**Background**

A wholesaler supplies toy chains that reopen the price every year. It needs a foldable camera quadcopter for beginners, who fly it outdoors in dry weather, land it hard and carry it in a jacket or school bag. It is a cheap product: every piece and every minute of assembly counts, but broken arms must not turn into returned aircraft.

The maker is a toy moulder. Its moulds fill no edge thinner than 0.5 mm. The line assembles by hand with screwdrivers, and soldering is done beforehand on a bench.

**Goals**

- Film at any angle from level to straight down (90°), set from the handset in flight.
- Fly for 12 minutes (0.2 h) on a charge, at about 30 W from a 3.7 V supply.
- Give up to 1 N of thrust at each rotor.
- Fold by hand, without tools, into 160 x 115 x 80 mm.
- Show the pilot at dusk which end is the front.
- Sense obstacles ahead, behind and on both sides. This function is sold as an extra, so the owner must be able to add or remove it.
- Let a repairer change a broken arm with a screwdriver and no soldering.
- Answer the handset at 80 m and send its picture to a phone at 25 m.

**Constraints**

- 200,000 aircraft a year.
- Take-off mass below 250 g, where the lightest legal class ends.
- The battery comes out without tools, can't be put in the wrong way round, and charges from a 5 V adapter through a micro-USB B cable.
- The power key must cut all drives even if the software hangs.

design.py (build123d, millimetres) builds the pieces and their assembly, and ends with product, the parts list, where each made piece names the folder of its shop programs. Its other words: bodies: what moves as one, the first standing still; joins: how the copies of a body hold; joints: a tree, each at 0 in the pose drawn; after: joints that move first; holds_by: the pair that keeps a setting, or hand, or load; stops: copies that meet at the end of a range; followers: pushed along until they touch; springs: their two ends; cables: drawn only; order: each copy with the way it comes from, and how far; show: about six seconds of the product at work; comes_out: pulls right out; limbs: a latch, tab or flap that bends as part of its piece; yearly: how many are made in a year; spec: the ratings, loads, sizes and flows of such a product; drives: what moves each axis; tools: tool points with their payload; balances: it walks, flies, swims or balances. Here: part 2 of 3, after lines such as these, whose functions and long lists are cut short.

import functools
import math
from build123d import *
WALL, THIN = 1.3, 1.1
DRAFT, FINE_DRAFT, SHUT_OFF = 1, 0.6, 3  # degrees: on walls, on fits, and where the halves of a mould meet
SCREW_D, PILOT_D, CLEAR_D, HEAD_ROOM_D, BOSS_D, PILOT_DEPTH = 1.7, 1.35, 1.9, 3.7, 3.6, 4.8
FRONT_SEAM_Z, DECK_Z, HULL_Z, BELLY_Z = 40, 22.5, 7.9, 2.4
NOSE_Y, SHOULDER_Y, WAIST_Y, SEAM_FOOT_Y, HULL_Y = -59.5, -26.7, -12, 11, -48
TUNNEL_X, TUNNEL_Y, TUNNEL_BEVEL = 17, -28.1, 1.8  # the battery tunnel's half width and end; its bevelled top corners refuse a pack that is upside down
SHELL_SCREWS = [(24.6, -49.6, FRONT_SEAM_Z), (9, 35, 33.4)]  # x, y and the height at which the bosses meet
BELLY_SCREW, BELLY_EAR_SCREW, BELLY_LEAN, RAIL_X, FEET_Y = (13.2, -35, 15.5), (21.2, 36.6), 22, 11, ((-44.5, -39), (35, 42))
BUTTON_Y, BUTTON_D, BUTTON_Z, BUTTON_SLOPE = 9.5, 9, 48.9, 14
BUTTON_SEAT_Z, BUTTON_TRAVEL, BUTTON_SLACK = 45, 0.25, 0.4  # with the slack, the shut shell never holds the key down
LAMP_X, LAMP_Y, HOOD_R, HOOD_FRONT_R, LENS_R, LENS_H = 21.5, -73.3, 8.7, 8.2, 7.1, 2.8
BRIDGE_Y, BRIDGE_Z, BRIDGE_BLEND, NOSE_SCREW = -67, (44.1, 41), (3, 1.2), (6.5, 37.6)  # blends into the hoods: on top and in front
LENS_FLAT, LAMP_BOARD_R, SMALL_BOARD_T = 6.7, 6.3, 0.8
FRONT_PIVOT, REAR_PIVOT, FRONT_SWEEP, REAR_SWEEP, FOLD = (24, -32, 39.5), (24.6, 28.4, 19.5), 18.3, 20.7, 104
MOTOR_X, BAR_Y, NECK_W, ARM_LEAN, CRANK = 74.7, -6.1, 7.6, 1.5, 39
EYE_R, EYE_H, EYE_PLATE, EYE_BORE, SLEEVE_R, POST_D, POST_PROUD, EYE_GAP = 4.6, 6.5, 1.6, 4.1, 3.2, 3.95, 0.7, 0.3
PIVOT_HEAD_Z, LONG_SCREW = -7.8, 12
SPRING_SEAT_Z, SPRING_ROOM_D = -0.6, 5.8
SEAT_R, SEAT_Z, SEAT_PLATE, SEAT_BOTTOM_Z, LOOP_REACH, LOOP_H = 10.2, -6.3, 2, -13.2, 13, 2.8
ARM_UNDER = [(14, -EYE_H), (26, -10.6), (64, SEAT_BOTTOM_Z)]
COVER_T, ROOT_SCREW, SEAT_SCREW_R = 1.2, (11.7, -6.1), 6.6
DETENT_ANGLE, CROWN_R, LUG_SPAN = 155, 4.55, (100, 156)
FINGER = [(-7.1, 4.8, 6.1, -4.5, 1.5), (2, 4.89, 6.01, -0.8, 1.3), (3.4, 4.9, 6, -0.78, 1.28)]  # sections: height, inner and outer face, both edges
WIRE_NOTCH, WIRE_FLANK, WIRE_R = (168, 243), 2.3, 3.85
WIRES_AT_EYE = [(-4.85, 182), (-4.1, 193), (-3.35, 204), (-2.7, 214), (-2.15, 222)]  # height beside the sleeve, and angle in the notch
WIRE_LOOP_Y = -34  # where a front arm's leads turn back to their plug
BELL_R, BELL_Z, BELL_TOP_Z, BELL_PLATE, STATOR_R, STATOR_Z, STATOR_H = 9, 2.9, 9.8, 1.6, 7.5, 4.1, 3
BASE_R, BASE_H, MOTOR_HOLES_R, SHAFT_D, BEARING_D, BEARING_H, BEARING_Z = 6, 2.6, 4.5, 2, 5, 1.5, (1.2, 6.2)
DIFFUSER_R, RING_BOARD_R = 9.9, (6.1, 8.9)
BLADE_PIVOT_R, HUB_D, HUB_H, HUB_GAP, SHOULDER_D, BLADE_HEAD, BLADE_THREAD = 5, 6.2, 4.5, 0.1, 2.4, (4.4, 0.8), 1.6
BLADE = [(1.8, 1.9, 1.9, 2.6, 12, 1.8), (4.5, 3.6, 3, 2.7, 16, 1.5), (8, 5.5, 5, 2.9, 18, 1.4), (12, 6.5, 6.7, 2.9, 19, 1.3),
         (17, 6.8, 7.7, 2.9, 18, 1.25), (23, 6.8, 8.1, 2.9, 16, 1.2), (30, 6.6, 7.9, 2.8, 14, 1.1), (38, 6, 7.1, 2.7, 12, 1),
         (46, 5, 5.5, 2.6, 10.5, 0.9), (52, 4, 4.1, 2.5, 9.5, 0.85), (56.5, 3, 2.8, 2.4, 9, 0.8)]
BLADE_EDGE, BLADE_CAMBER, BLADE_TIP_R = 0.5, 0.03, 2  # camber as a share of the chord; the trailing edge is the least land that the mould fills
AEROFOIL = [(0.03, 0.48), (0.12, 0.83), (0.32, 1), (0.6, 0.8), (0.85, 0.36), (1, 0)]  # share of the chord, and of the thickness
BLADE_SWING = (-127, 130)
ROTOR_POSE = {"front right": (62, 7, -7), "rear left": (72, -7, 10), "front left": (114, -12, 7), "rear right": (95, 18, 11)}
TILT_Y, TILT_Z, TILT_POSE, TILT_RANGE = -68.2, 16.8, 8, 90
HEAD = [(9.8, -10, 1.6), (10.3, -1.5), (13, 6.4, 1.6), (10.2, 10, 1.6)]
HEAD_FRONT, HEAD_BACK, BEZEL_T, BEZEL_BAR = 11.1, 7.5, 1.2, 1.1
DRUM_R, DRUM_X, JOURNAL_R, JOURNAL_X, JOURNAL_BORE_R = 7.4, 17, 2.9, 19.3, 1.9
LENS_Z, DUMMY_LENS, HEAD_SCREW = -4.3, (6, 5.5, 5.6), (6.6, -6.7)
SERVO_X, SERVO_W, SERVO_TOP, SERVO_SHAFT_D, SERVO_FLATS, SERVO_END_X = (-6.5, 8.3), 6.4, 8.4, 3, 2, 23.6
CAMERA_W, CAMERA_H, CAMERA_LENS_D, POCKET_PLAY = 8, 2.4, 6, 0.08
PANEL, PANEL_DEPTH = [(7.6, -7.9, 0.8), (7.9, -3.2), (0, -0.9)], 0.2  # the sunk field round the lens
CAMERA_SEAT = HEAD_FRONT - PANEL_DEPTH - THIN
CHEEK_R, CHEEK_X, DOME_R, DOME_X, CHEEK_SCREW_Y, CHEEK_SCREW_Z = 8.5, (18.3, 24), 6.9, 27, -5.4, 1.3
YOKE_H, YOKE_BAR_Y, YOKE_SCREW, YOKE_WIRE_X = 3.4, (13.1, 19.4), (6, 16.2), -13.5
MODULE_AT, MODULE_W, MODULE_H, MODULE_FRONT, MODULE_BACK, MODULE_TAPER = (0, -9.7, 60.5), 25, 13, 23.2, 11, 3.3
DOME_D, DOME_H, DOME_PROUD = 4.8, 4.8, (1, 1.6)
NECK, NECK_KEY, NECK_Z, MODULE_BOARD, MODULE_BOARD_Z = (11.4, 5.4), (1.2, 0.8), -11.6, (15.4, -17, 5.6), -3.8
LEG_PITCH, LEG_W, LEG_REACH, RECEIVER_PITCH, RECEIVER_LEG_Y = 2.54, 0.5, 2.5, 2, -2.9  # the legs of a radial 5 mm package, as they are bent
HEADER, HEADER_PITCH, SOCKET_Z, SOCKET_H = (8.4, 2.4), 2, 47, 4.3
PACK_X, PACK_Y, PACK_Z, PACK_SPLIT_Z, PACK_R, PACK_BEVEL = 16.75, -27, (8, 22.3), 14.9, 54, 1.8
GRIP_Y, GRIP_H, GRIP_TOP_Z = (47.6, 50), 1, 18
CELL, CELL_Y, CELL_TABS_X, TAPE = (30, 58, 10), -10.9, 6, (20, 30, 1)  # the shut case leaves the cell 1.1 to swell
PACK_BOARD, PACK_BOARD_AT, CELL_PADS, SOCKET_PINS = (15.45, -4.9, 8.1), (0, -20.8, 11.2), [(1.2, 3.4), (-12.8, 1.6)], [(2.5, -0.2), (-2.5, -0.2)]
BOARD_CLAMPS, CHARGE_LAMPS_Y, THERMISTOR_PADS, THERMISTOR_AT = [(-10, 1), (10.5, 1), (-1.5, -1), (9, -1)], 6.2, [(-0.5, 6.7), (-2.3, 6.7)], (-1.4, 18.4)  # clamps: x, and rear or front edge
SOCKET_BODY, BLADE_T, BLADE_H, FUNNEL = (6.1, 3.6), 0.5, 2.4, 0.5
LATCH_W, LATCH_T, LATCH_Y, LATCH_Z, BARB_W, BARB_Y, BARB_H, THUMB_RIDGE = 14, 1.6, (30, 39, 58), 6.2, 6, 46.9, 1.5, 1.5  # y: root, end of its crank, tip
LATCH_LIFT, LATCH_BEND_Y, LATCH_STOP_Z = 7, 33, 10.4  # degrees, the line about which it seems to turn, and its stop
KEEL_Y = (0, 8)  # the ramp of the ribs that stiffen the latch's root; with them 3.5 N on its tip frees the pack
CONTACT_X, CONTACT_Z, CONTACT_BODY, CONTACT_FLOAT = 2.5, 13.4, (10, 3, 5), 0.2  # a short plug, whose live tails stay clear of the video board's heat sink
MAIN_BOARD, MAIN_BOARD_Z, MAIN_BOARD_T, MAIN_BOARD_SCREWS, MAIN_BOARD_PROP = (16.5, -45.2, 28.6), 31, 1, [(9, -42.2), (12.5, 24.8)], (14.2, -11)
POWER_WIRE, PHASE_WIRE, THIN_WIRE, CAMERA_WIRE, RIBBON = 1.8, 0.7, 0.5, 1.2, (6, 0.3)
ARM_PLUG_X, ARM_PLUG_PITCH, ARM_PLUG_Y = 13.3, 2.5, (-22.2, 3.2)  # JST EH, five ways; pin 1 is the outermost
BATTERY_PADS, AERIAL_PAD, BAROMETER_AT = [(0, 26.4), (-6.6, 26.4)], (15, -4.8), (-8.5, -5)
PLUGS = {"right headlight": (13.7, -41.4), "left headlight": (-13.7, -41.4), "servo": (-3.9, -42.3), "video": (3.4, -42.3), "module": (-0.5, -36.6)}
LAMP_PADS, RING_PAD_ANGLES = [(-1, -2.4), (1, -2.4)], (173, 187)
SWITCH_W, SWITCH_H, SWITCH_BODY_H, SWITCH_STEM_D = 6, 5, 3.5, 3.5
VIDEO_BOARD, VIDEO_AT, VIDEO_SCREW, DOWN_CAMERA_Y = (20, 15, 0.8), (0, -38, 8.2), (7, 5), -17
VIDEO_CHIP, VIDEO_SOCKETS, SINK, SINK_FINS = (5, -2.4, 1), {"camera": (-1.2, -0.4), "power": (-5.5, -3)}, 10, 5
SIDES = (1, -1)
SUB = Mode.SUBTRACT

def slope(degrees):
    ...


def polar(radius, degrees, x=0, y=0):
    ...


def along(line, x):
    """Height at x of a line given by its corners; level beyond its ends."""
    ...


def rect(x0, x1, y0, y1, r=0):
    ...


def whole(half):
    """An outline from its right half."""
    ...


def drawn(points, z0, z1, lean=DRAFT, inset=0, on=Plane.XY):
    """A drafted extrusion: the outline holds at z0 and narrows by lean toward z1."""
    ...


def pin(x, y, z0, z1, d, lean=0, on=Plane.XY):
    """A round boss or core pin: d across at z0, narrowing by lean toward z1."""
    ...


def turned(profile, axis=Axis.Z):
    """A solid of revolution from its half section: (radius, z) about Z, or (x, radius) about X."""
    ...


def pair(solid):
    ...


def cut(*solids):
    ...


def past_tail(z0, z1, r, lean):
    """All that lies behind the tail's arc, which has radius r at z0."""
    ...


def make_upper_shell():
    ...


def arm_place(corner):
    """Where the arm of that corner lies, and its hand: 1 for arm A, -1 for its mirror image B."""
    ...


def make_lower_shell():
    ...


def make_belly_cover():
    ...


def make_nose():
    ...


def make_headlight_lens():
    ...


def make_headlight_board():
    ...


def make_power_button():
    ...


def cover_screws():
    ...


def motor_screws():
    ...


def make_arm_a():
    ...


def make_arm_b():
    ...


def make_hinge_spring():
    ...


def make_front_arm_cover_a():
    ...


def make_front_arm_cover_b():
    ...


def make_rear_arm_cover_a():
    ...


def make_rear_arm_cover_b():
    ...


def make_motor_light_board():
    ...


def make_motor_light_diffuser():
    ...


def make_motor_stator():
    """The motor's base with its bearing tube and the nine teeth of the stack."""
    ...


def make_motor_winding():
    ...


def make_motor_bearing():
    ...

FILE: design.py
def make_motor_bell():
    """The bell with its twelve magnets, shaft and clip."""
    under = BELL_TOP_Z - BELL_PLATE
    with BuildPart() as bell:
        add(turned([(0, 0.3), (SHAFT_D / 2, 0.3), (SHAFT_D / 2, 0.7), (1.7, 0.7), (1.7, BEARING_Z[0] - 0.05), (SHAFT_D / 2, BEARING_Z[0] - 0.05), (SHAFT_D / 2, 7.75), (1.6, 7.75), (1.6, under),
                    (BELL_R - 0.5, under), (BELL_R - 0.5, BELL_Z), (BELL_R, BELL_Z), (BELL_R, BELL_TOP_Z, 0.5), (1.2, BELL_TOP_Z), (1, BELL_TOP_Z - 0.3), (0, BELL_TOP_Z - 0.3)]))
        with BuildSketch(Plane.XY.offset(STATOR_Z - 0.3)):
            Circle(BELL_R - 0.4)
            Circle(STATOR_R + 0.2, mode=SUB)
            with PolarLocations(STATOR_R + 0.5, 12):
                Rectangle(2, 0.7, mode=SUB)
        extrude(amount=STATOR_H + 0.6)
        window = drawn([(0.7, 2.2, 0.6), (2.3, 1.9, 0.6), (6.5, 3.9, 0.7), (4.4, 6.9, 6), (0.7, 7.6, 0.7)], under, BELL_TOP_Z, 0)
        cut(*pair(window), *pair(window.mirror(Plane.XZ)))
        cut(*[pin(s * BLADE_PIVOT_R, 0, under, BELL_TOP_Z, 1.6) for s in SIDES])
    return bell.part


def blade_point(row, t, up=0):
    """The point at a share t of the chord, so far above the camber line. Blade A turns clockwise, so its leading edge is at -y."""
    x, lead, trail, z, pitch, _ = row
    y = -lead + t * (lead + trail)
    return Vector(x, y, z - y * slope(pitch) + 4 * BLADE_CAMBER * (lead + trail) * t * (1 - t) + up)


def blade_section(row):
    """A cambered aerofoil with a round nose and a thin trailing edge."""
    half = lambda t, share: (row[-1] - BLADE_EDGE / 3) * share / 2 + BLADE_EDGE * t / 2
    upper, lower = ([blade_point(row, 0), *(blade_point(row, t, way * half(t, share)) for t, share in AEROFOIL)] for way in SIDES)
    steps = [0, *(math.sqrt(t) for t, _ in AEROFOIL)]
    skins = [Edge.make_spline(points, [Vector(0, 0, way * 1.5 * row[-1]), (points[-1] - points[-2]) / (steps[-1] - steps[-2])], parameters=steps, scale=False) for points, way in ((upper, 1), (lower, -1))]
    return Wire([skins[0], Edge.make_line(upper[-1], lower[-1]), skins[1]])


@functools.cache
def make_propeller_blade_a():
    top = HUB_GAP + HUB_H
    with BuildPart() as blade:
        add(Solid.make_loft([blade_section(row) for row in BLADE]))
        tip, lead, trail = BLADE[-1][:3]
        plan = [(0, -30), (tip - 3, -lead - 2), (tip - 0.1, 0.4 - lead, BLADE_TIP_R), (tip - 0.1, trail - 0.4, BLADE_TIP_R), (tip - 3, trail + 2), (0, 30)]
        add(drawn(plan, -3, 9, 0), mode=Mode.INTERSECT)
        add(turned([(0, HUB_GAP), (HUB_D / 2 - 0.1, HUB_GAP), (HUB_D / 2, BLADE[0][3]), (HUB_D / 2 - 0.1, top), (0, top)]))
        cut(pin(0, 0, 0, top, SHOULDER_D + 0.2), pin(0, 0, top - BLADE_HEAD[1], top, BLADE_HEAD[0] + 0.3))
    return blade.part


def make_propeller_blade_b():
    with BuildPart() as blade:
        add(mirror(make_propeller_blade_a(), Plane.XZ, mode=Mode.PRIVATE))
    return blade.part


def cross_recess(z, width, depth):
    """The cross in a screw's head, whose top is at z."""
    wing = drawn([(-width / 2, z + 0.1), (-0.3, z - depth), (0.3, z - depth), (width / 2, z + 0.1)], -0.22, 0.22, 0, on=Plane.XZ)
    return wing, Rot(Z=90) * wing


def make_blade_screw():
    """The shoulder seats on the bell, so the blade stays free to swing."""
    (d, h), neck = BLADE_HEAD, HUB_GAP + HUB_H - BLADE_HEAD[1] + 0.1
    with BuildPart() as screw:
        add(turned([(0, -BLADE_THREAD), (0.8, -BLADE_THREAD), (0.8, 0), (SHOULDER_D / 2, 0), (SHOULDER_D / 2, neck), (d / 2, neck), (d / 2, neck + h, 0.3), (0, neck + h)]))
        cut(*cross_recess(neck + h, 2.2, 1))
    return screw.part


def make_motor_screw():
    with BuildPart() as screw:
        add(turned([(0, -4), (0.6, -4), (0.8, -3.8), (0.8, 0), (1.6, 0), (1.6, 1.3, 0.7), (0, 1.3)]))
        cut(*cross_recess(1.3, 1.7, 0.8))
    return screw.part


def tapping_screw(length, head):
    with BuildPart() as screw:
        add(turned([(0, -length), (0.2, -length), (SCREW_D / 2, -length + 1.2), *head]))
        cut(*cross_recess(head[-1][1], 1.8, 0.8))
    return screw.part


PAN_HEAD = [(SCREW_D / 2, 0), (1.6, 0), (1.6, 1.4, 0.7), (0, 1.4)]


def make_shell_screw():
    return tapping_screw(5, PAN_HEAD)


def make_long_screw():
    return tapping_screw(LONG_SCREW, PAN_HEAD)


def make_arm_cover_screw():
    return tapping_screw(5, [(SCREW_D / 2, -0.7), (1.55, 0), (0, 0)])


# ---------------------------------------------------------------- Camera

def drums(inset=0):
    """The drum and the journal on each side of the head, or with an inset their hollow."""
    r, x = DRUM_R - inset, DRUM_X - inset
    if inset:
        bore = JOURNAL_R - (JOURNAL_R - JOURNAL_BORE_R) * inset / THIN
        return pair(turned([(8, 0), (JOURNAL_X + 1, 0), (JOURNAL_X + 1, bore), (x, bore), (x - 0.2, r - 0.3), (8, r - 0.3)], Axis.X))
    groove = [(15.7, r), (15.5, r - 0.3), (15.1, r - 0.3), (14.9, r)]
    return pair(turned([(9, 0), (JOURNAL_X, 0), (JOURNAL_X - 0.05, JOURNAL_R), (x, JOURNAL_R), (x - 0.2, r), *groove, (9, r)], Axis.X))


def head_body(way, inset=0):
    """The front (1) or back (-1) half of the camera head, or with an inset the room in it."""
    depth = (HEAD_FRONT if way > 0 else HEAD_BACK) - inset
    with BuildPart() as half:
        add(drawn(whole(HEAD), 0, way * depth, DRAFT, inset, on=Plane.XZ))
        add([drum.split(Plane.XZ, Keep.TOP if way > 0 else Keep.BOTTOM) for drum in drums(inset)])
    return half.part


def make_camera_front():
    x, z = HEAD_SCREW
    with BuildPart() as front:
        add(head_body(1))
        cut(head_body(1, THIN) - drawn(rect(-14, 14, HEAD[0][1], 0), CAMERA_SEAT, HEAD_FRONT, 0, on=Plane.XZ))
        for s in SIDES:  # bosses for the back's screws
            add(pin(s * x, z, 0, HEAD_FRONT - 0.5, BOSS_D, -FINE_DRAFT, on=Plane.XZ))
            add(drawn(rect(s * (x - 1.2), s * (HEAD[0][0] - 0.6), z + 1.2, HEAD[0][1] + 0.6, 1), 0, HEAD_FRONT - 0.5, -FINE_DRAFT, on=Plane.XZ) & head_body(1, THIN / 2))
            cut(pin(s * x, z, 0, HEAD_FRONT - 2, PILOT_D + 0.05, FINE_DRAFT, on=Plane.XZ))
            cut(pin(s * DUMMY_LENS[0], DUMMY_LENS[1], HEAD_FRONT, HEAD_FRONT - 2, 2.2, on=Plane.XZ))
            add(drawn(rect(s * 3, s * 4, 2, HEAD[-1][1] - 0.6), SERVO_W / 2 + POCKET_PLAY, HEAD_FRONT - 0.5, -FINE_DRAFT, on=Plane.XZ))  # holds the servo in its cradle
        # A frame on three sides of the camera keeps its horizon level
        side, deep = CAMERA_W / 2 + POCKET_PLAY, CAMERA_SEAT - CAMERA_H + 0.2
        frame = whole([(0, LENS_Z + side), (side, LENS_Z + side), (side, LENS_Z), (side + THIN, LENS_Z), (side + THIN, LENS_Z + side + THIN)])
        add(drawn(frame, deep, HEAD_FRONT - 0.5, 0, on=Plane.XZ))
        cut(pin(0, LENS_Z, HEAD_FRONT, CAMERA_SEAT, CAMERA_LENS_D + 0.2, on=Plane.XZ), drawn(whole(PANEL), HEAD_FRONT, HEAD_FRONT - PANEL_DEPTH, 0, on=Plane.XZ))
    return front.part


def head_counterbores():
    return pair(pin(*HEAD_SCREW, -WALL, -HEAD_BACK - 1, HEAD_ROOM_D, -FINE_DRAFT, on=Plane.XZ))


def make_camera_back():
    x, z = HEAD_SCREW
    with BuildPart() as back:
        add(head_body(-1))
        cut(head_body(-1, THIN))
        for s in SIDES:  # screw wells, and the ribs that the servo's back lies on
            add(pin(s * x, z, 0, -HEAD_BACK + 0.5, HEAD_ROOM_D + 2 * THIN, -FINE_DRAFT, on=Plane.XZ))
            cut(pin(s * x, z, 0, -WALL, CLEAR_D, on=Plane.XZ))
            add(drawn(rect(s * 4, s * 5, -SERVO_W / 2 - 0.5, SERVO_TOP + 0.5), -SERVO_W / 2, -HEAD_BACK + 0.5, -DRAFT, on=Plane.XZ))
        # The servo's cradle: a wall under it, two pads over it and a stop at each end
        low, high, roof_z = -SERVO_W / 2 - POCKET_PLAY, SERVO_TOP + POCKET_PLAY, HEAD[-1][1] - 0.6
        stops = [rect(end + way * POCKET_PLAY, end + way * (POCKET_PLAY + 1), 4.5, roof_z) for end, way in zip(SERVO_X, (-1, 1))]
        cradle = [rect(-x + 1, x - 1, low - 1, low), *(rect(s * 4, s * 5, high, roof_z) for s in SIDES), *stops]
        add([drawn(rib, 0, -HEAD_BACK + 0.5, -FINE_DRAFT, on=Plane.XZ) for rib in cradle])
        cut(*head_counterbores())
    return back.part


def make_camera_bezel():
    inset = HEAD_FRONT * slope(DRAFT)
    with BuildPart() as bezel:
        add(drawn(whole(HEAD), 0, BEZEL_T, 0, inset))
        cut(drawn(whole(HEAD), 0, BEZEL_T, 0, inset + BEZEL_BAR))
        add(drawn(whole([(0, 0.1), (9.6, -2.6), (9.6, -1.2), (0.8, 1.3), (0.8, 9.2)]), 0, BEZEL_T, 0))
    return bezel.part


def make_dummy_lens():
    r = DUMMY_LENS[2] / 2
    with BuildPart() as lens:
        add(turned([(0, -1), (0.7, -1), (1, -0.7), (1, 0), (r, 0), (r, 1.1), (r - 0.6, 1.1), (r - 0.9, 0.9), (0.9, 0.9), (0.7, 1.1), (0, 1.1)]))
        with PolarLocations(0, 4, 45):  # the petals of a lens hood
            add(drawn(rect(r - 1.3, r - 0.3, -0.6, 0.6, 0.3), 0.8, 1.1, 0))
    return lens.part


def make_camera_module():
    with BuildPart() as camera:
        add(drawn(rect(-CAMERA_W / 2, CAMERA_W / 2, -CAMERA_W / 2, CAMERA_W / 2), 0, -CAMERA_H, 0))
        add(turned([(0, 0), (CAMERA_LENS_D / 2, 0), (CAMERA_LENS_D / 2, 2.1), (2.3, 2.1), (1.2, 1.7), (0, 1.9)]))
    return camera.part


def make_tilt_servo():
    with BuildPart() as servo:
        add(drawn(rect(-SERVO_W / 2, SERVO_W / 2, -SERVO_W / 2, SERVO_TOP, 0.6), *SERVO_X, 0, on=Plane.YZ))
        add(pin(0, 0, SERVO_X[1], SERVO_X[1] + 2.5, 5.6, on=Plane.YZ))
        cut(pin(0, 0, SERVO_X[1] - 3, SERVO_X[1] + 3, SERVO_SHAFT_D + 0.06, on=Plane.YZ))
    return servo.part


def make_tilt_servo_shaft():
    with BuildPart() as shaft:
        add(pin(0, 0, SERVO_X[1] - 2.95, SERVO_END_X, SERVO_SHAFT_D, on=Plane.YZ))
        cut(*[drawn(rect(JOURNAL_X + 0.6, SERVO_END_X, -2, 2), s * SERVO_FLATS / 2, s * 3, 0) for s in SIDES])
    return shaft.part


def yoke_body(way, inset=0):
    """The upper (1) or lower (-1) half of the yoke: two cheeks, their straps and the bar behind the head."""
    (x0, x1), (y0, y1), i = CHEEK_X, YOKE_BAR_Y, inset
    cheek = turned([(x0 + i, 0), (DOME_X - i, 0), (DOME_X - i - 0.2, DOME_R - i - 0.3, 3 - i), (x1 - i, DOME_R - i), (x1 - i - 0.1, CHEEK_R - i, 0.5), (x0 + i + 0.25, CHEEK_R - i, 0.5)], Axis.X)
    strap = whole([(x0 - 2.5, y0), (x0 + 0.3, y0 - 2.8), (x0 + 0.3, 4), (x1 - 0.3, 4), (x1 - 0.3, y0, 3), (x0 - 1.5, y1, 3)])
    with BuildPart() as half:
        add(pair(cheek.split(Plane.XY, Keep.TOP if way > 0 else Keep.BOTTOM)))
        add(drawn(strap, 0, way * (YOKE_H - i), 2, i))
    return half.part


def yoke_notches(way):
    """The two bearings of the head, and the mouth for its leads"""
    mouth = drawn(rect(YOKE_WIRE_X, YOKE_WIRE_X + 5, YOKE_BAR_Y[1] - 2, YOKE_BAR_Y[1] + 1), 0, way * 1.6, 0)
    return [*pair(pin(0, 0, DRUM_X, JOURNAL_X + 0.5, 2 * JOURNAL_R + 0.25, on=Plane.YZ)), mouth]


def cheek_counterbores():
    x = sum(CHEEK_X) / 2
    return pair(pin(x, CHEEK_SCREW_Y, CHEEK_SCREW_Z, CHEEK_R, 3.4, -FINE_DRAFT))


def yoke_half(way):
    x0, x1 = CHEEK_X
    keep, boss_y = Keep.TOP if way > 0 else Keep.BOTTOM, CHEEK_SCREW_Y + 2.2 + 0.5 * way
    with BuildPart() as half:
        add(yoke_body(way))
        cut(yoke_body(way, THIN))
        for s in SIDES:
            x = s * (x0 + x1) / 2
            add(drawn(rect(x - 2.6, x + 2.6, -CHEEK_R, boss_y), 0, way * CHEEK_R, -2) & yoke_body(way, THIN / 2))
            add(pin(0, 0, s * (DRUM_X + 0.2), s * (x0 + 0.5), 2 * JOURNAL_R + 2.4, on=Plane.YZ).split(Plane.XY, keep))
            add(drawn(rect(s * YOKE_SCREW[0] - 2, s * YOKE_SCREW[0] + 2, YOKE_BAR_Y[0] + 0.6, YOKE_BAR_Y[1] - 0.6), 0, way * (YOKE_H - 0.5), 0))
            cut(pin(s * YOKE_SCREW[0], YOKE_SCREW[1], 0, way * YOKE_H, CLEAR_D))
            if way > 0:
                cut(pin(x, CHEEK_SCREW_Y, 0, 2, CLEAR_D), cheek_counterbores()[s < 0])
            else:
                cut(pin(x, CHEEK_SCREW_Y, 0, -4.4, PILOT_D))
        cut(*yoke_notches(way))
        # A rib from the screw's boss pinches the flats of the servo's shaft when the halves are screwed shut; fore and aft the shaft finds its own place
        add(drawn(rect(SERVO_END_X - 2.4, SERVO_END_X - 0.8, boss_y - 0.6, 4), 0, way * CHEEK_R, -DRAFT) & yoke_body(way, THIN / 2))
        cut(drawn(rect(JOURNAL_X + 0.5, SERVO_END_X + 0.3, -SERVO_SHAFT_D / 2 - 0.3, SERVO_SHAFT_D / 2 + 0.3), 0, way * (SERVO_FLATS / 2 - 0.02), 0))
    return half.part


def make_upper_yoke():
    return yoke_half(1)


def make_lower_yoke():
    return yoke_half(-1)


# ---------------------------------------------------------------- Obstacle module

def module_body(way, inset=0):
    """The front (1) or back (-1) half of the module with its half of the neck, or with an inset the room in it."""
    length, recess = (MODULE_FRONT, 0.8) if way > 0 else (MODULE_BACK, 0)
    section = rect(-MODULE_W / 2, MODULE_W / 2, -MODULE_H / 2, MODULE_H / 2, MODULE_H / 2)
    neck = rect(-NECK[0] / 2, NECK[0] / 2, NECK_Z - 2 * inset, -3)
    with BuildPart() as half:
        add(drawn(section, 0, way * (length - inset * (1 + recess / THIN)), MODULE_TAPER, inset, on=Plane.XZ))
        if way < 0:
            fillet(half.faces().sort_by(Axis.Y)[-1].edges(), 2.6 - inset)
        add(drawn(neck, 0, way * (NECK[1] / 2 - inset), 0, inset, on=Plane.XZ))
    return half.part


def dome_places():
    """Each infrared lamp by its tip, looking along its z: right, left, front, back; then the receiver on top."""
    side, top = MODULE_W / 2 + DOME_PROUD[0], MODULE_H / 2 + DOME_PROUD[1]
    ways = [((side, 0, 0), (1, 0, 0)), ((-side, 0, 0), (-1, 0, 0)), ((0, -MODULE_FRONT + 0.3, 0), (0, -1, 0)), ((0, MODULE_BACK + 0.5, 0), (0, 1, 0)), ((0, 0, top), (0, 0, 1))]
    return [Plane(tip, x_dir=(-way[1], way[0], 0) if not way[2] else (1, 0, 0), z_dir=way).location for tip, way in ways]


def dome_pads():
    """Where the legs of each dome pass through the board: cathode and anode of each lamp; output, ground and supply of the receiver."""
    lamps = [[tuple((place * Pos(s * LEG_PITCH / 2, 0, -DOME_H - LEG_REACH)).position)[:2] for s in SIDES] for place in dome_places()[:4]]
    return lamps + [[(k * RECEIVER_PITCH, RECEIVER_LEG_Y) for k in (-1, 0, 1)]]


def dome_holes():
    return [place * pin(0, 0, 1, -DOME_H, DOME_D + 0.2) for place in dome_places()]


def module_half(way):
    with BuildPart() as half:
        add(module_body(way))
        cut(module_body(way, THIN))
        # The lamp at the end slides into a collar as the case is shut
        add(dome_places()[2 + (way < 0)] * pin(0, 0, -DOME_H + 1, -1.2, DOME_D + 2, -DRAFT))
        cut(*dome_holes())
        if way > 0:
            section = rect(-MODULE_W / 2, MODULE_W / 2, -MODULE_H / 2, MODULE_H / 2, MODULE_H / 2)
            cut(drawn(section, MODULE_FRONT, MODULE_FRONT - 0.8, 15, MODULE_FRONT * slope(MODULE_TAPER) + 0.7, on=Plane.XZ))
            add(drawn(rect(-NECK_KEY[0] / 2, NECK_KEY[0] / 2, NECK_Z, -MODULE_H / 2 + 0.6), NECK[1] / 2, NECK[1] / 2 + NECK_KEY[1], 0, on=Plane.XZ))
        # Pads that take the header between them
        add(drawn(rect(-3, 3, -8.5, -6.5), way * (HEADER[1] / 2 + 0.05), way * (NECK[1] / 2 - 0.5), 0, on=Plane.XZ))
    return half.part


def make_module_front():
    return module_half(1)


def make_module_back():
    return module_half(-1)


def infrared_dome(legs, section):
    """A dome with its flange, and legs of that side view (y, z) at each x."""
    r = DOME_D / 2
    with BuildPart() as dome:
        add(turned([(0, -DOME_H), (r + 0.35, -DOME_H), (r + 0.35, -DOME_H + 0.7), (r, -DOME_H + 0.7), (r, 0, r), (0, 0)]))
        add([drawn(section, x - LEG_W / 2, x + LEG_W / 2, 0, on=Plane.YZ) for x in legs])
    return dome.part


def make_infrared_emitter():
    h, bend, end = LEG_W / 2, -DOME_H - LEG_REACH, MODULE_BOARD_Z - 0.4
    return infrared_dome([s * LEG_PITCH / 2 for s in SIDES], [(h, -DOME_H), (-h, -DOME_H), (-h, bend + h, 0.3), (end, bend + h), (end, bend - h), (h, bend - h, 0.8)])


def make_infrared_receiver():
    h, y, bend, end = LEG_W / 2, RECEIVER_LEG_Y, -DOME_H - 1.6, MODULE_BOARD_Z - 0.4 - MODULE_H / 2 - DOME_PROUD[1]
    crank = [(h, -DOME_H), (-h, -DOME_H), (-h, bend + h, 0.3), (y - h, bend + h, 0.8), (y - h, end), (y + h, end), (y + h, bend - h, 0.3), (h, bend - h, 0.8)]
    return infrared_dome([k * RECEIVER_PITCH for k in (-1, 0, 1)], crank)


def make_obstacle_board():
    w, y0, y1 = MODULE_BOARD
    with BuildPart() as board:
        add(drawn(rect(-w / 2, w / 2, y0, y1, 1), 0, SMALL_BOARD_T, 0))
        with GridLocations(HEADER_PITCH, 0, 4, 1):
            Hole(0.4)
        with Locations(*[pad for pads in dome_pads() for pad in pads]):
            Hole(0.45)
    return board.part


def make_module_header():
    depth = MODULE_AT[2] + MODULE_BOARD_Z - SOCKET_Z - SOCKET_H
    with BuildPart() as header:
        add(drawn(rect(-HEADER[0] / 2, HEADER[0] / 2, -HEADER[1] / 2, HEADER[1] / 2), 0, -depth, 0))
        with GridLocations(HEADER_PITCH, 0, 4, 1):
            add(pin(0, 0, 1.5, -depth - 3.2, 0.6))
    return header.part


def make_module_socket():
    with BuildPart() as socket:
        add(drawn(rect(-HEADER[0] / 2, HEADER[0] / 2, -HEADER[1] / 2, HEADER[1] / 2), 0, SOCKET_H, 0))
        with GridLocations(HEADER_PITCH, 0, 4, 1):
            add(pin(0, 0, 0, -1.5, 0.5))
            cut(pin(0, 0, SOCKET_H, 0.6, 0.58))
    return socket.part


# ---------------------------------------------------------------- Battery and boards

def pack_body(way, inset=0):
    """The lid (1) or tray (-1) of the battery, or with an inset the room in it."""
    z = PACK_Z[way > 0] - way * inset
    body = drawn(rect(-PACK_X, PACK_X, PACK_Y, 60, 2), PACK_SPLIT_Z, z, DRAFT, inset) - past_tail(PACK_SPLIT_Z, z, PACK_R - inset, DRAFT)
    for s in SIDES if way > 0 else ():
        body = body.split(Plane((s * (PACK_X - PACK_BEVEL), 0, PACK_Z[1] - 0.1), z_dir=(s, 0, 1)).offset(-inset), Keep.BOTTOM)
    return body


def pack_grips(z):
    """Ribs for finger and thumb on both sides of the end that stands out of the craft."""
    return [solid for y in GRIP_Y for solid in pair(drawn(rect(PACK_X - 0.7, PACK_X + GRIP_H, y - 0.6, y + 0.6, 0.5), PACK_SPLIT_Z, z, FINE_DRAFT))]


def latch_window():
    """It frees the latch from the tray's floor and back wall."""
    return drawn(rect(-LATCH_W / 2 - 1, LATCH_W / 2 + 1, LATCH_Y[0], 62), LATCH_Z + LATCH_T / 2, PACK_SPLIT_Z, -SHUT_OFF)


def latch_side():
    """The latch from the side: it is cranked down from the floor, so that it lifts clear of the cell."""
    (root, crank, tip), floor = LATCH_Y, PACK_Z[0]
    return [(root - 1, floor), (root, floor, 3), (crank, LATCH_Z, 3), (tip, LATCH_Z), (tip, LATCH_Z + LATCH_T), (crank, LATCH_Z + LATCH_T, 3), (root, floor + LATCH_T, 3), (root - 1, floor + LATCH_T)]


def pack_notches():
    """For the two contact blades, the charging socket and the charge lamps."""
    y, sill = PACK_BOARD_AT[1], PACK_BOARD_AT[2] + SMALL_BOARD_T - 0.4
    blades = [rect(s * CONTACT_X - 0.9, s * CONTACT_X + 0.9, PACK_Y - 1, PACK_Y + 2) for s in SIDES]
    usb = rect(PACK_X - 2, PACK_X + 1, y - 4.2, y + 4.2)  # micro-USB B shell: 7.6 x 2.9
    lamps = rect(PACK_X - 2, PACK_X + 1, y + CHARGE_LAMPS_Y - 0.6, y + CHARGE_LAMPS_Y + 0.6)
    return [drawn(notch, sill, PACK_SPLIT_Z, -SHUT_OFF) for notch in (*blades, usb, lamps)]


def board_clamp(x, edge, out):
    """The plan of a ledge or a rib that laps the battery board's rear (1) or front (-1) edge, and runs on so far past it."""
    y = PACK_BOARD_AT[1] + PACK_BOARD[1 + (edge > 0)]
    return rect(x - 0.5, x + 0.5, y - edge * 1.2, y + edge * out)


def make_battery_tray():
    z, half, (root, _, tip) = PACK_Z[0], LATCH_W / 2, LATCH_Y
    with BuildPart() as tray:
        add([pack_body(-1), *pack_grips(z)])
        cut(pack_body(-1, THIN), latch_window(), *pack_notches())
        # The latch grows from a thick band across the floor; its barb catches the belly cover's back wall, and a thumb lifts its tip and draws the pack out by the ridge
        band_side = [(root - 8, z + 0.5), (root, z + 0.5), (root, z + LATCH_T), (root - 6, z + LATCH_T)]
        add(drawn(band_side, -PACK_X + 0.6, PACK_X - 0.6, 0, on=Plane.YZ))
        add(drawn(latch_side(), -half, half, 0, on=Plane.YZ) & drawn(rect(-half, half, 0, tip, 2), 0, PACK_SPLIT_Z, 0))
        keel = [(KEEL_Y[0], z + 0.2), (KEEL_Y[1], LATCH_Z), (root, LATCH_Z), (LATCH_BEND_Y, z - 0.3), (root, z + 0.2)]
        with GridLocations(LATCH_W / 2 - 0.9, 0, 3, 1):
            add(drawn(keel, -WALL / 2, WALL / 2, 0, on=Plane.YZ))
        add(drawn([(BARB_Y - 4.2, LATCH_Z), (BARB_Y - 0.6, LATCH_Z - BARB_H), (BARB_Y, LATCH_Z - BARB_H), (BARB_Y, LATCH_Z)], -BARB_W / 2, BARB_W / 2, 0, on=Plane.YZ))
        add(drawn(rect(-half + 2, half - 2, tip - 1.3, tip - 0.1, 0.5), LATCH_Z, LATCH_Z - THUMB_RIDGE))
        # The wall between the cell and the board closes the board's pocket, whose walls take the push of both plugs; the board lies on ledges
        wall = PACK_BOARD_AT[1] + PACK_BOARD[2] + 0.1
        add(drawn(rect(-PACK_X + 0.6, PACK_X - 0.6, wall, wall + 1.2), z + 0.5, PACK_SPLIT_Z - 0.5, DRAFT))
        add([drawn(board_clamp(x, edge, 0.6), z + 0.5, PACK_BOARD_AT[2], 0) for x, edge in BOARD_CLAMPS])
    return tray.part


def make_battery_lid():
    board_top = PACK_BOARD_AT[2] + SMALL_BOARD_T
    with BuildPart() as lid:
        add([pack_body(1), *pack_grips(GRIP_TOP_Z)])
        cut(pack_body(1, THIN))
        # The tongue fills the tray's notch down to where the latch's travel ends
        wall = turned([(PACK_R - THIN + 0.05, LATCH_STOP_Z), (PACK_R - 0.05, LATCH_STOP_Z), (PACK_R, PACK_SPLIT_Z), (PACK_R - THIN, PACK_SPLIT_Z)])
        add(wall & drawn(rect(-LATCH_W / 2 - 1.25, LATCH_W / 2 + 1.25, 45, 60), PACK_SPLIT_Z, LATCH_STOP_Z, SHUT_OFF))
        # Ribs reach into the tray and locate the lid for ultrasonic welding; the ridge that melts away is left off
        reach = pack_body(1, THIN / 2) + pack_body(-1, THIN + 0.05).split(Plane.XY.offset(board_top + 0.05), Keep.TOP)
        ribs = [rect(10, 11, PACK_R - 3.6, PACK_R), rect(PACK_X - 2.3, PACK_X, GRIP_Y[0] + 0.4, GRIP_Y[0] + 1.4)]
        add([solid for rib in ribs for solid in pair(drawn(rib, PACK_SPLIT_Z - 1.2, PACK_Z[1], -FINE_DRAFT) & reach)])
        # More ribs hold the board down over its ledges, one of them by the socket
        for x, edge in BOARD_CLAMPS:
            foot = board_top + 0.05 + SOCKET_BODY[1] * (abs(x) < CONTACT_BODY[0] / 2)
            add(drawn(board_clamp(x, edge, 0 if edge > 0 else 1), foot, PACK_Z[1], -FINE_DRAFT) & reach)
    return lid.part


def make_cell():
    w, length, t = CELL
    with BuildPart() as cell:
        add(drawn(rect(-w / 2, w / 2, 0, t, 1.5), 0, -length, 0, on=Plane.XZ))
    return cell.part


def make_cell_tape():
    with BuildPart() as tape:
        add(drawn(rect(-TAPE[0] / 2, TAPE[0] / 2, 2, 2 + TAPE[1]), 0, TAPE[2], 0))
    return tape.part


def make_cell_thermistor():
    with BuildPart() as bead:
        add(drawn(rect(-1.6, 1.6, -0.8, 0, 0.3), -1.5, 1.5, 0))
    return bead.part


def make_battery_board():
    x, y0, y1 = PACK_BOARD
    with BuildPart() as board:
        add(drawn(rect(-x, x, y0, y1, 1), 0, SMALL_BOARD_T, 0))
        with Locations(*SOCKET_PINS):
            Hole(0.75)
    return board.part


def make_battery_socket():
    front, blade_z, (depth, h) = PACK_BOARD[1], CONTACT_Z - PACK_BOARD_AT[2] - SMALL_BOARD_T, SOCKET_BODY
    with BuildPart() as socket:
        add(drawn(rect(-CONTACT_BODY[0] / 2, CONTACT_BODY[0] / 2, front, front + depth), 0, h, 0))
        add([pin(x, y, 0, -SMALL_BOARD_T - 0.6, 1.2) for x, y in SOCKET_PINS])
        for s in SIDES:  # a slot for each blade, behind a funnel
            slot = rect(s * CONTACT_X - BLADE_T / 2 - 0.01, s * CONTACT_X + BLADE_T / 2 + 0.01, blade_z - BLADE_H / 2 - 0.05, blade_z + BLADE_H / 2 + 0.05)
            cut(drawn(slot, -front, -front - depth + 1, 0, on=Plane.XZ), drawn(slot, -front - 2 * FUNNEL, -front, -math.degrees(math.atan(0.5)), on=Plane.XZ))
    return socket.part


def make_battery_contacts():
    w, depth, h = CONTACT_BODY
    with BuildPart() as plug:
        add(drawn(rect(-w / 2, w / 2, TUNNEL_Y - depth, TUNNEL_Y), CONTACT_Z - h / 2, CONTACT_Z + h / 2, 0))
        add([drawn(rect(-w / 2 - 1.5, w / 2 + 1.5, y0, y1), CONTACT_Z - h / 2, CONTACT_Z + h / 2, 0) for y0, y1 in ((TUNNEL_Y - 2.7, TUNNEL_Y - WALL - 0.3), (TUNNEL_Y, PACK_Y - 0.03))])
        for s in SIDES:  # the blades, with pointed tips
            blade, tip = rect(s * CONTACT_X - BLADE_T / 2, s * CONTACT_X + BLADE_T / 2, CONTACT_Z - BLADE_H / 2, CONTACT_Z + BLADE_H / 2), -PACK_Y - 6
            add([drawn(blade, -TUNNEL_Y + depth + 1.5, tip + 0.6, 0, on=Plane.XZ), drawn(blade, tip + 0.6, tip, 15, on=Plane.XZ)])
    return plug.part


def make_main_board():
    x, y0, y1 = MAIN_BOARD
    with BuildPart() as board:
        add(drawn(rect(-x, x, y0, y1, 2), 0, MAIN_BOARD_T, 0))
        with Locations(*[(s * x, y) for x, y in MAIN_BOARD_SCREWS for s in SIDES]):
            Hole(1)
    return board.part


def make_barometer_foam():
    with BuildPart() as foam:
        add(drawn(rect(-2, 2, -2, 2), 0, 3, 0))
        cut(drawn(rect(-1.4, 1.4, -1.4, 1.4), 0, 1.1, 0))  # where the chip dents it
    return foam.part

def make_power_switch():
    with BuildPart() as switch:
        add(drawn(rect(-SWITCH_W / 2, SWITCH_W / 2, -SWITCH_W / 2, SWITCH_W / 2), 0, SWITCH_BODY_H, 0))
        add([drawn(rect(s * 2.9, s * 4.5, t * 1.9, t * 2.6), 0, 0.3, 0) for s in SIDES for t in SIDES])
        cut(pin(0, 0, SWITCH_BODY_H, SWITCH_BODY_H - 1.5 - BUTTON_TRAVEL, SWITCH_STEM_D + 0.1))
    return switch.part


def make_power_switch_stem():
    with BuildPart() as stem:
        add(pin(0, 0, SWITCH_BODY_H - 1.5, SWITCH_H, SWITCH_STEM_D))
    return stem.part


def make_video_board():
    (w, length, t), (x, y, chip_h) = VIDEO_BOARD, VIDEO_CHIP
    with BuildPart() as board:
        add(drawn(rect(-w / 2, w / 2, -length / 2, length / 2, 1), 0, t, 0))
        add(drawn(rect(x - 3.5, x + 3.5, y - 3.5, y + 3.5), t, t + chip_h, 0))  # encoder and radio
        # Sockets: the front camera's round lead, the supply's four leads and, underneath, the downward camera's ribbon
        add([drawn(rect(x - 1, x + 1, y - 2.5, y + 2.5), t, t + 1.5, 0) for x, y in VIDEO_SOCKETS.values()])
        add(drawn(rect(-RIBBON[0] / 2 - 1, RIBBON[0] / 2 + 1, 3.5, 6.5), 0, -1.2, 0))
        cut(*[pin(s * VIDEO_SCREW[0], VIDEO_SCREW[1], 0, t, CLEAR_D) for s in SIDES])
    return board.part


def make_video_heat_sink():
    fin, half = 0.6, SINK / 2
    with BuildPart() as sink:
        add(drawn(rect(-half, half, -half, half), 0, 1.2, 0))
        with GridLocations((SINK - fin) / (SINK_FINS - 1), 0, SINK_FINS, 1):
            add(drawn(rect(-fin / 2, fin / 2, -half, half), 0, SINK, 0))
    return sink.part


# ---------------------------------------------------------------- Places

CORNERS = list(ROTOR_POSE)
HEAD_PLACE = Location((0, TILT_Y, TILT_Z), (TILT_POSE, 0, 0))
YOKE_PLACE = Location((0, TILT_Y, TILT_Z))
MODULE_PLACE = Location(MODULE_AT)
FORWARD, UPSIDE_DOWN = Rot(X=90), Rot(X=180)  # turn a piece's z toward the nose, or toward the floor


def on_arm(corner, x, y, z):
    place, hand = arm_place(corner)
    return place * Pos(x, hand * y, z)


def seat_place(corner, z=0):
    return on_arm(corner, MOTOR_X, BAR_Y, SEAT_Z + z)


def bell_place(corner):
    return Location(seat_place(corner).position, (0, 0, ROTOR_POSE[corner][0]))


def blade_places(corner):
    return [bell_place(corner) * Rot(Z=180 * k) * Pos(BLADE_PIVOT_R, 0, BELL_TOP_Z) * Rot(Z=swing) for k, swing in enumerate(ROTOR_POSE[corner][1:])]


def lamp_place(side, depth):
    return Pos(side * LAMP_X, LAMP_Y + depth, FRONT_SEAM_Z) * FORWARD


if __name__ == "__main__":
    shell_screw, cover_screw, motor_screw, blade_screw = make_shell_screw(), make_arm_cover_screw(), make_motor_screw(), make_blade_screw()
    stator, winding, bearing, bell = make_motor_stator(), make_motor_winding(), make_motor_bearing(), make_motor_bell()
    camera, emitter, long_screw = make_camera_module(), make_infrared_emitter(), make_long_screw()
    assembly = Compound(children=[
        Location() * make_lower_shell(),  # Lower shell-1
        Location() * make_upper_shell(),  # Upper shell-1
        Location() * make_belly_cover(),  # Belly cover-1
        Location() * make_nose(),  # Nose-1
        *[lamp_place(s, LENS_H) * make_headlight_lens() for s in SIDES],  # Headlight lens
        *[lamp_place(s, LENS_H + 1) * make_headlight_board() for s in SIDES],  # Headlight board
        Location((0, BUTTON_Y, BUTTON_SEAT_Z)) * make_power_button(),  # Power button-1
        Location((0, 0, MAIN_BOARD_Z)) * make_main_board(),  # Main board-1
        Location((0, BUTTON_Y, MAIN_BOARD_Z + MAIN_BOARD_T)) * make_power_switch(),  # Power switch-1
        Location((0, BUTTON_Y, MAIN_BOARD_Z + MAIN_BOARD_T)) * make_power_switch_stem(),  # Power switch stem-1
        Location((*BAROMETER_AT, MAIN_BOARD_Z + MAIN_BOARD_T)) * make_barometer_foam(),  # Barometer foam-1
        Location(VIDEO_AT) * make_video_board(),  # Video board-1
        Location(VIDEO_AT) * Pos(*VIDEO_CHIP) * Pos(Z=VIDEO_BOARD[2]) * make_video_heat_sink(),  # Video heat sink-1
        Location((0, DOWN_CAMERA_Y, BELLY_Z + WALL + 1), (180, 0, 0)) * camera,  # Downward camera-1
        Location() * make_battery_contacts(),  # Battery contacts-1
        *[arm_place(c)[0] * make_arm_a() for c in CORNERS[:2]],  # Arm A
        *[arm_place(c)[0] * arm for arm in [make_arm_b()] for c in CORNERS[2:]],  # Arm B
        arm_place("front right")[0] * make_front_arm_cover_a(),  # Front arm cover A-1
        arm_place("rear left")[0] * make_rear_arm_cover_a(),  # Rear arm cover A-1
        arm_place("front left")[0] * make_front_arm_cover_b(),  # Front arm cover B-1
        arm_place("rear right")[0] * make_rear_arm_cover_b(),  # Rear arm cover B-1
        *[seat_place(c, -SMALL_BOARD_T) * make_motor_light_board() for c in CORNERS],  # Motor light board
        *[seat_place(c) * make_motor_light_diffuser() for c in CORNERS],  # Motor light diffuser
        *[seat_place(c) * stator for c in CORNERS],  # Motor stator
        *[seat_place(c) * winding for c in CORNERS],  # Motor winding
        *[seat_place(c, z) * bearing for c in CORNERS for z in BEARING_Z],  # Motor bearing
        *[bell_place(c) * bell for c in CORNERS],  # Motor bell
        *[place * make_propeller_blade_a() for c in CORNERS[:2] for place in blade_places(c)],  # Propeller blade A
        *[place * blade for blade in [make_propeller_blade_b()] for c in CORNERS[2:] for place in blade_places(c)],  # Propeller blade B
        *[place * blade_screw for c in CORNERS for place in blade_places(c)],  # Blade screw
        *[on_arm(c, x, y, SEAT_Z - SEAT_PLATE) * UPSIDE_DOWN * motor_screw for c in CORNERS for x, y in motor_screws()],  # Motor screw
        *[on_arm(c, x, y, along(ARM_UNDER, x)) * UPSIDE_DOWN * cover_screw for c in CORNERS for x, y in cover_screws()],  # Arm cover screw
        *[on_arm(c, 0, 0, SPRING_SEAT_Z) * make_hinge_spring() for c in CORNERS],  # Hinge spring
        *[on_arm(c, 0, 0, PIVOT_HEAD_Z) * UPSIDE_DOWN * long_screw for c in CORNERS],  # Pivot screw
        YOKE_PLACE * make_upper_yoke(),  # Upper yoke-1
        YOKE_PLACE * make_lower_yoke(),  # Lower yoke-1
        HEAD_PLACE * make_camera_front(),  # Camera front-1
        HEAD_PLACE * make_camera_back(),  # Camera back-1
        HEAD_PLACE * FORWARD * Pos(Z=HEAD_FRONT) * make_camera_bezel(),  # Camera bezel-1
        *[HEAD_PLACE * FORWARD * Pos(s * DUMMY_LENS[0], DUMMY_LENS[1], HEAD_FRONT) * make_dummy_lens() for s in SIDES],  # Dummy lens
        HEAD_PLACE * FORWARD * Pos(0, LENS_Z, CAMERA_SEAT) * camera,  # Front camera-1
        HEAD_PLACE * make_tilt_servo(),  # Tilt servo-1
        YOKE_PLACE * make_tilt_servo_shaft(),  # Tilt servo shaft-1
        MODULE_PLACE * make_module_front(),  # Module front-1
        MODULE_PLACE * make_module_back(),  # Module back-1
        MODULE_PLACE * Pos(Z=MODULE_BOARD_Z) * make_obstacle_board(),  # Obstacle board-1
        MODULE_PLACE * Pos(Z=MODULE_BOARD_Z) * make_module_header(),  # Module header-1
        *[MODULE_PLACE * place * emitter for place in dome_places()[:4]],  # Infrared emitter
        MODULE_PLACE * dome_places()[4] * make_infrared_receiver(),  # Infrared receiver-1
        Location((0, MODULE_AT[1], SOCKET_Z)) * make_module_socket(),  # Module socket-1
        Location() * make_battery_tray(),  # Battery tray-1
        Location() * make_battery_lid(),  # Battery lid-1
        Location(PACK_BOARD_AT) * make_battery_board(),  # Battery board-1
        Location(PACK_BOARD_AT) * Pos(Z=SMALL_BOARD_T) * make_battery_socket(),  # Battery socket-1
        Location((0, CELL_Y, PACK_Z[0] + THIN)) * make_cell_tape(),  # Cell tape-1
        Location((0, CELL_Y, PACK_Z[0] + THIN + TAPE[2])) * make_cell(),  # Lithium cell-1
        Location((THERMISTOR_AT[0], CELL_Y, THERMISTOR_AT[1])) * make_cell_thermistor(),  # Cell thermistor-1
        *[Location((s * x, y, z - WALL), (180, 0, 0)) * shell_screw for x, y, z in SHELL_SCREWS for s in SIDES],  # Shell screw
        *[Location((s * x, y, z - WALL), (180, 0, 0)) * shell_screw for x, y, z in (BELLY_SCREW, (*BELLY_EAR_SCREW, HULL_Z)) for s in SIDES],  # Belly screw
        *[Location((s * NOSE_SCREW[0], NOSE_Y + WALL + 0.05, NOSE_SCREW[1]), (-90, 0, 0)) * shell_screw for s in SIDES],  # Nose screw
        *[Location((s * x, y, MAIN_BOARD_Z + MAIN_BOARD_T)) * shell_screw for x, y in MAIN_BOARD_SCREWS for s in SIDES],  # Main board screw
        *[Location(VIDEO_AT) * Pos(s * VIDEO_SCREW[0], VIDEO_SCREW[1], VIDEO_BOARD[2]) * shell_screw for s in SIDES],  # Video board screw
        *[HEAD_PLACE * Pos(s * HEAD_SCREW[0], WALL, HEAD_SCREW[1]) * Rot(X=-90) * shell_screw for s in SIDES],  # Camera screw
        *[YOKE_PLACE * Pos(s * sum(CHEEK_X) / 2, CHEEK_SCREW_Y, CHEEK_SCREW_Z) * shell_screw for s in SIDES],  # Cheek screw
        *[YOKE_PLACE * Pos(s * YOKE_SCREW[0], YOKE_SCREW[1], -YOKE_H) * UPSIDE_DOWN * long_screw for s in SIDES],  # Yoke screw
    ])


# ---------------------------------------------------------------- Product

BLUE, GREY, BLACK = "#3d5567 plastic", "#4b5257 plastic", "#1c1e20 plastic"
MOTOR = "brushless outrunner motor 1503, 3.7 V, 4000 KV, sensorless"
SERVO = "sub-micro servo 2 g with potentiometer, 3.7 V, 0.02 N m, flatted shaft"
SWITCH = "power key, SMD tactile, 6 mm square and 5 high, 0.25 travel"
ARMS = ["Arm A-1", "Arm A-2", "Arm B-1", "Arm B-2"]
COVERS = ["Front arm cover A-1", "Rear arm cover A-1", "Front arm cover B-1", "Rear arm cover B-1"]
BLADES = [f"Propeller blade {hand}-{n}" for hand in "AB" for n in (1, 2, 3, 4)]
DOMES = [f"Infrared emitter-{n}" for n in (1, 2, 3, 4)] + ["Infrared receiver-1"]
UP, DOWN, FORE, AFT, RIGHT, LEFT = [0, 0, 1], [0, 0, -1], [0, -1, 0], [0, 1, 0], [1, 0, 0], [-1, 0, 0]


def moulded(name, finish=BLUE, material="ABS"):
    return {name: {"folder": name.lower().replace(" ", "_"), "material": material, "finish": finish}}


def tapper(name, length, head="pan"):
    thread = {"male": True, "d": SCREW_D, "pitch": -0.6, "from": [0, 0, -0.7 * (head == "countersunk")], "to": [0, 0, -length]}
    return {name: {"bought": f"self-tapping screw 1.7 x {length}, {head} head, cross recess", "material": "steel", "finish": "nickel", "threads": [thread]}}


def tapped(x, y, z0, z1):
    return {"male": False, "d": 1.6, "pitch": 0.35, "from": [x, y, z0], "to": [x, y, z1]}


def copies(name, k, each):
    """The copies of a piece that belong to the k-th corner."""
    return [f"{name}-{k * each + n + 1}" for n in range(each)]


def many(name, count):
    return copies(name, 0, count)


def spot(place, *point):
    return list((place * Pos(*point)).position if point else place.position)


def folded_blades(corner):
    """Rotor and blade angles that lay both blades back along the arm, the outer one a little toward the body."""
    (place, hand), toward = arm_place(corner), (5, 0)
    line, *swings = ROTOR_POSE[corner]
    back = place.orientation.Z + 180
    wrap = lambda a: (a + 180) % 360 - 180
    lean = [-hand * t for t in (toward if hand > 0 else toward[::-1])]
    return {f"{corner} rotor": wrap(back + 90 - line), f"{corner} blade 1": -90 - swings[0] + lean[0], f"{corner} blade 2": 90 - swings[1] + lean[1]}


def blade_range(corner, n):
    """A blade swings either way until its edge meets the other blade's hub."""
    hand = arm_place(corner)[1]
    return sorted(hand * a - ROTOR_POSE[corner][1 + n] for a in BLADE_SWING)


def fold_joint(k, corner):
    place, hand = arm_place(corner)
    after = folded_blades(corner)
    if corner.startswith("front"):  # the rear arm of that side folds first
        rear = corner.replace("front", "rear")
        after = {**folded_blades(rear), f"{rear} fold": FOLD, **after}
    return {"name": f"{corner} fold", "type": "hinge", "on": "body", "moves": f"{corner} arm", "at": spot(place), "axis": [0, 0, hand], "range": [0, FOLD], "after": after,
            "holds_by": ["Lower shell-1", ARMS[k]]}


def detent(corner):
    _, inner, outer, *edges = FINGER[0]
    on_finger = lambda x, y, z: Vector(spot(on_arm(corner, *Vector(x, y, z).rotate(Axis.Z, DETENT_ANGLE))))
    corners = [on_finger(x, y, z) for x in (inner, outer) for y in edges for z in (-EYE_H + 0.05, FINGER[-1][0] + 0.1)]
    root, out = on_finger((inner + outer) / 2, sum(edges) / 2, -EYE_H + 0.05), on_finger(1, 0, 0) - on_finger(0, 0, 0)
    return {"name": f"{corner} detent", "of": "Lower shell-1", "box": [[end(values) for values in zip(*corners)] for end in (min, max)], "at": list(root), "axis": [-out.Y, out.X, 0], "range": [0, 3.6]}


def arm_steps(k):
    arm = [{"put": [ARMS[k]]},
           {"put": copies("Motor light board", k, 1), "from": UP, "travel": 10},
           {"put": copies("Motor light diffuser", k, 1), "from": UP, "travel": 10},
           {"put": [f"Motor {part}-{k + 1}" for part in ("stator", "winding", "bell")] + copies("Motor bearing", k, 2), "from": UP, "travel": 15},
           {"put": copies("Motor screw", k, 3), "from": DOWN, "travel": 15},
           {"put": [COVERS[k]], "from": DOWN, "travel": 15},
           {"put": copies("Arm cover screw", k, 3), "from": DOWN, "travel": 15}]
    return [{"group": f"{CORNERS[k]} arm", "steps": arm}, {"put": [f"@{CORNERS[k]} arm"], "from": UP, "travel": 60}]


HEAD_FORE = list(Vector(FORE).rotate(Axis.X, TILT_POSE))
HEAD_AFT = [-v for v in HEAD_FORE]


def lead(d, colour, *corners):
    """A lead through corners (body, point), each rounded to 3.6 diameters. A corner (body, point, direction) is passed as it is, and leaves the span beside it free."""
    spots, through = [Vector(corner[1]) for corner in corners], []
    for k, ((body, _, *given), p) in enumerate(zip(corners, spots)):
        ways = [(b - a).normalized() for a, b in zip(spots[max(k - 1, 0):k + 1], spots[max(k, 1):k + 2])]
        if given or len(ways) == 1:
            through.append([body, list(p), list((given or ways)[0])])
        else:
            (a, b), half = ways, ways[0].get_angle(ways[1]) / 2
            run = 3.6 * d * slope(half)
            middle = [(p + (b - a).normalized() * run * slope(half / 2), (a + b).normalized())] if half > 20 else []
            through += [[body, list(point), list(way)] for point, way in ((p - a * run, a), *middle, (p + b * run, b))]
    return {"d": d, "finish": f"{colour} plastic", "through": through}


def inside(body, place, *points):
    return [(body, spot(place, *point)) for point in points]


def fixed(*points):
    return [("body", point) for point in points]


def arm_leads(corner):
    """Three phases and the light's two leads. They lie one above the other round the sleeve, rise through the eye's notch and reach their plug in a loop that pays out the fold."""
    rear, side, hand = corner.startswith("rear"), 1 if corner.endswith("right") else -1, arm_place(corner)[1]
    local = lambda *points: [(f"{corner} arm", spot(on_arm(corner, *point))) for point in points]

    def round_sleeve(angle, z, bend=0, rise=0):
        """A point of a lead that winds round the sleeve at z, and bends up to stand upright at that angle."""
        level, up = polar(1, rise)
        angle += math.degrees(bend * (1 - up) / WIRE_R)
        way = on_arm(corner, *polar(level, angle - 90), up).position - arm_place(corner)[0].position
        return *local((*polar(WIRE_R, angle), z + bend * (1 - level)))[0], list(way)

    phases = [(PHASE_WIRE, colour, (MOTOR_X - 4, BAR_Y + 0.9 * k, SEAT_Z), -10.6, 1 - k)
              for k, colour in zip((1, 0, -1), ("red", "black", "white"))]
    lights = [(THIN_WIRE, colour, (*polar(sum(RING_BOARD_R) / 2, 180 + hand * (a - 180), MOTOR_X, BAR_Y), SEAT_Z - SMALL_BOARD_T), -9.4, pad)
              for a, colour, pad in zip(RING_PAD_ANGLES, ("black", "red"), (4, 3))]
    leads = []
    for n, ((d, colour, (x, y, z), low, pad), (level, angle)) in enumerate(zip(phases + lights, WIRES_AT_EYE)):
        pin_x, pin_y = side * (ARM_PLUG_X - pad * ARM_PLUG_PITCH), ARM_PLUG_Y[rear]
        passing = lambda t: tuple(Vector(t, -WIRE_FLANK).rotate(Axis.Z, -CRANK))[:2]
        way = local((x, y, z), (x, y, low), (62, y, low), (22, BAR_Y - 2, level), (9.2, ROOT_SCREW[1] - 2.4, level), (*passing(5), level))
        way += [*[round_sleeve(angle, level, 4.4 * d, rise) for rise in (0, 45, 90)], round_sleeve(angle, 0.8, rise=90)]
        if rear:  # up behind the board's edge, and forward under the roof
            x, y, top = side * (14.6 - 0.8 * (n // 2)), MAIN_BOARD[2] + 1 + 0.8 * (n % 2), BOARD_TOP + 10.8
            way += [("body", (side * 17.6, (y + way[-1][1][1]) / 2, 26.4), list(Vector(-side * 0.8, 0.2, 0.6).normalized())), ("body", (x, y, MAIN_BOARD_Z + 0.5), UP)]
            way += fixed((x, y, BOARD_TOP + 3.2), (pin_x, pin_y + 5, top))
        else:  # inward under the roof, and back to the plug
            top = FRONT_PIVOT[2] + 4.2 + 0.4 * n
            way += fixed((*way[-1][1][:2], top), (pin_x, WIRE_LOOP_Y - 0.8 * n, top))
        way += fixed((pin_x, pin_y, top), (pin_x, pin_y, BOARD_TOP))
        leads.append(lead(d, colour, *way))
    return leads


def head_lead(d, colour, start, z, end):
    """From inside the camera head through the left journal, round the yoke and into the bay."""
    x, y = -sum(CHEEK_X) / 2, YOKE_SCREW[1]
    through_journal = inside("camera", HEAD_PLACE, *start) + [("camera", spot(HEAD_PLACE, -DRUM_X + 1, 0, z), LEFT)]
    round_yoke = inside("body", YOKE_PLACE, (x - 1.2, 0, z), (x, 11.2, z), (-16.3, y, z), (YOKE_WIRE_X + 3.6, y, z))
    return lead(d, colour, *through_journal, *round_yoke, *fixed(*end))


def to_plug(name, pin_x):
    """Up past the front edge of the main board, and down into that plug."""
    x, y, edge = PLUGS[name][0] + pin_x, PLUGS[name][1], MAIN_BOARD[1] - 1.1
    return [(x, edge, DECK_Z + 6), (x, edge, BOARD_TOP + 8), (x, y, BOARD_TOP + 8), (x, y, BOARD_TOP)]


BOARD_TOP, VIDEO_TOP = MAIN_BOARD_Z + MAIN_BOARD_T, VIDEO_AT[2] + VIDEO_BOARD[2]
CAMERA_SOCKET, POWER_SOCKET = ((x, VIDEO_AT[1] + y, VIDEO_TOP + 1.5) for x, y in VIDEO_SOCKETS.values())
POLES = list(zip(SIDES, ("red", "black")))
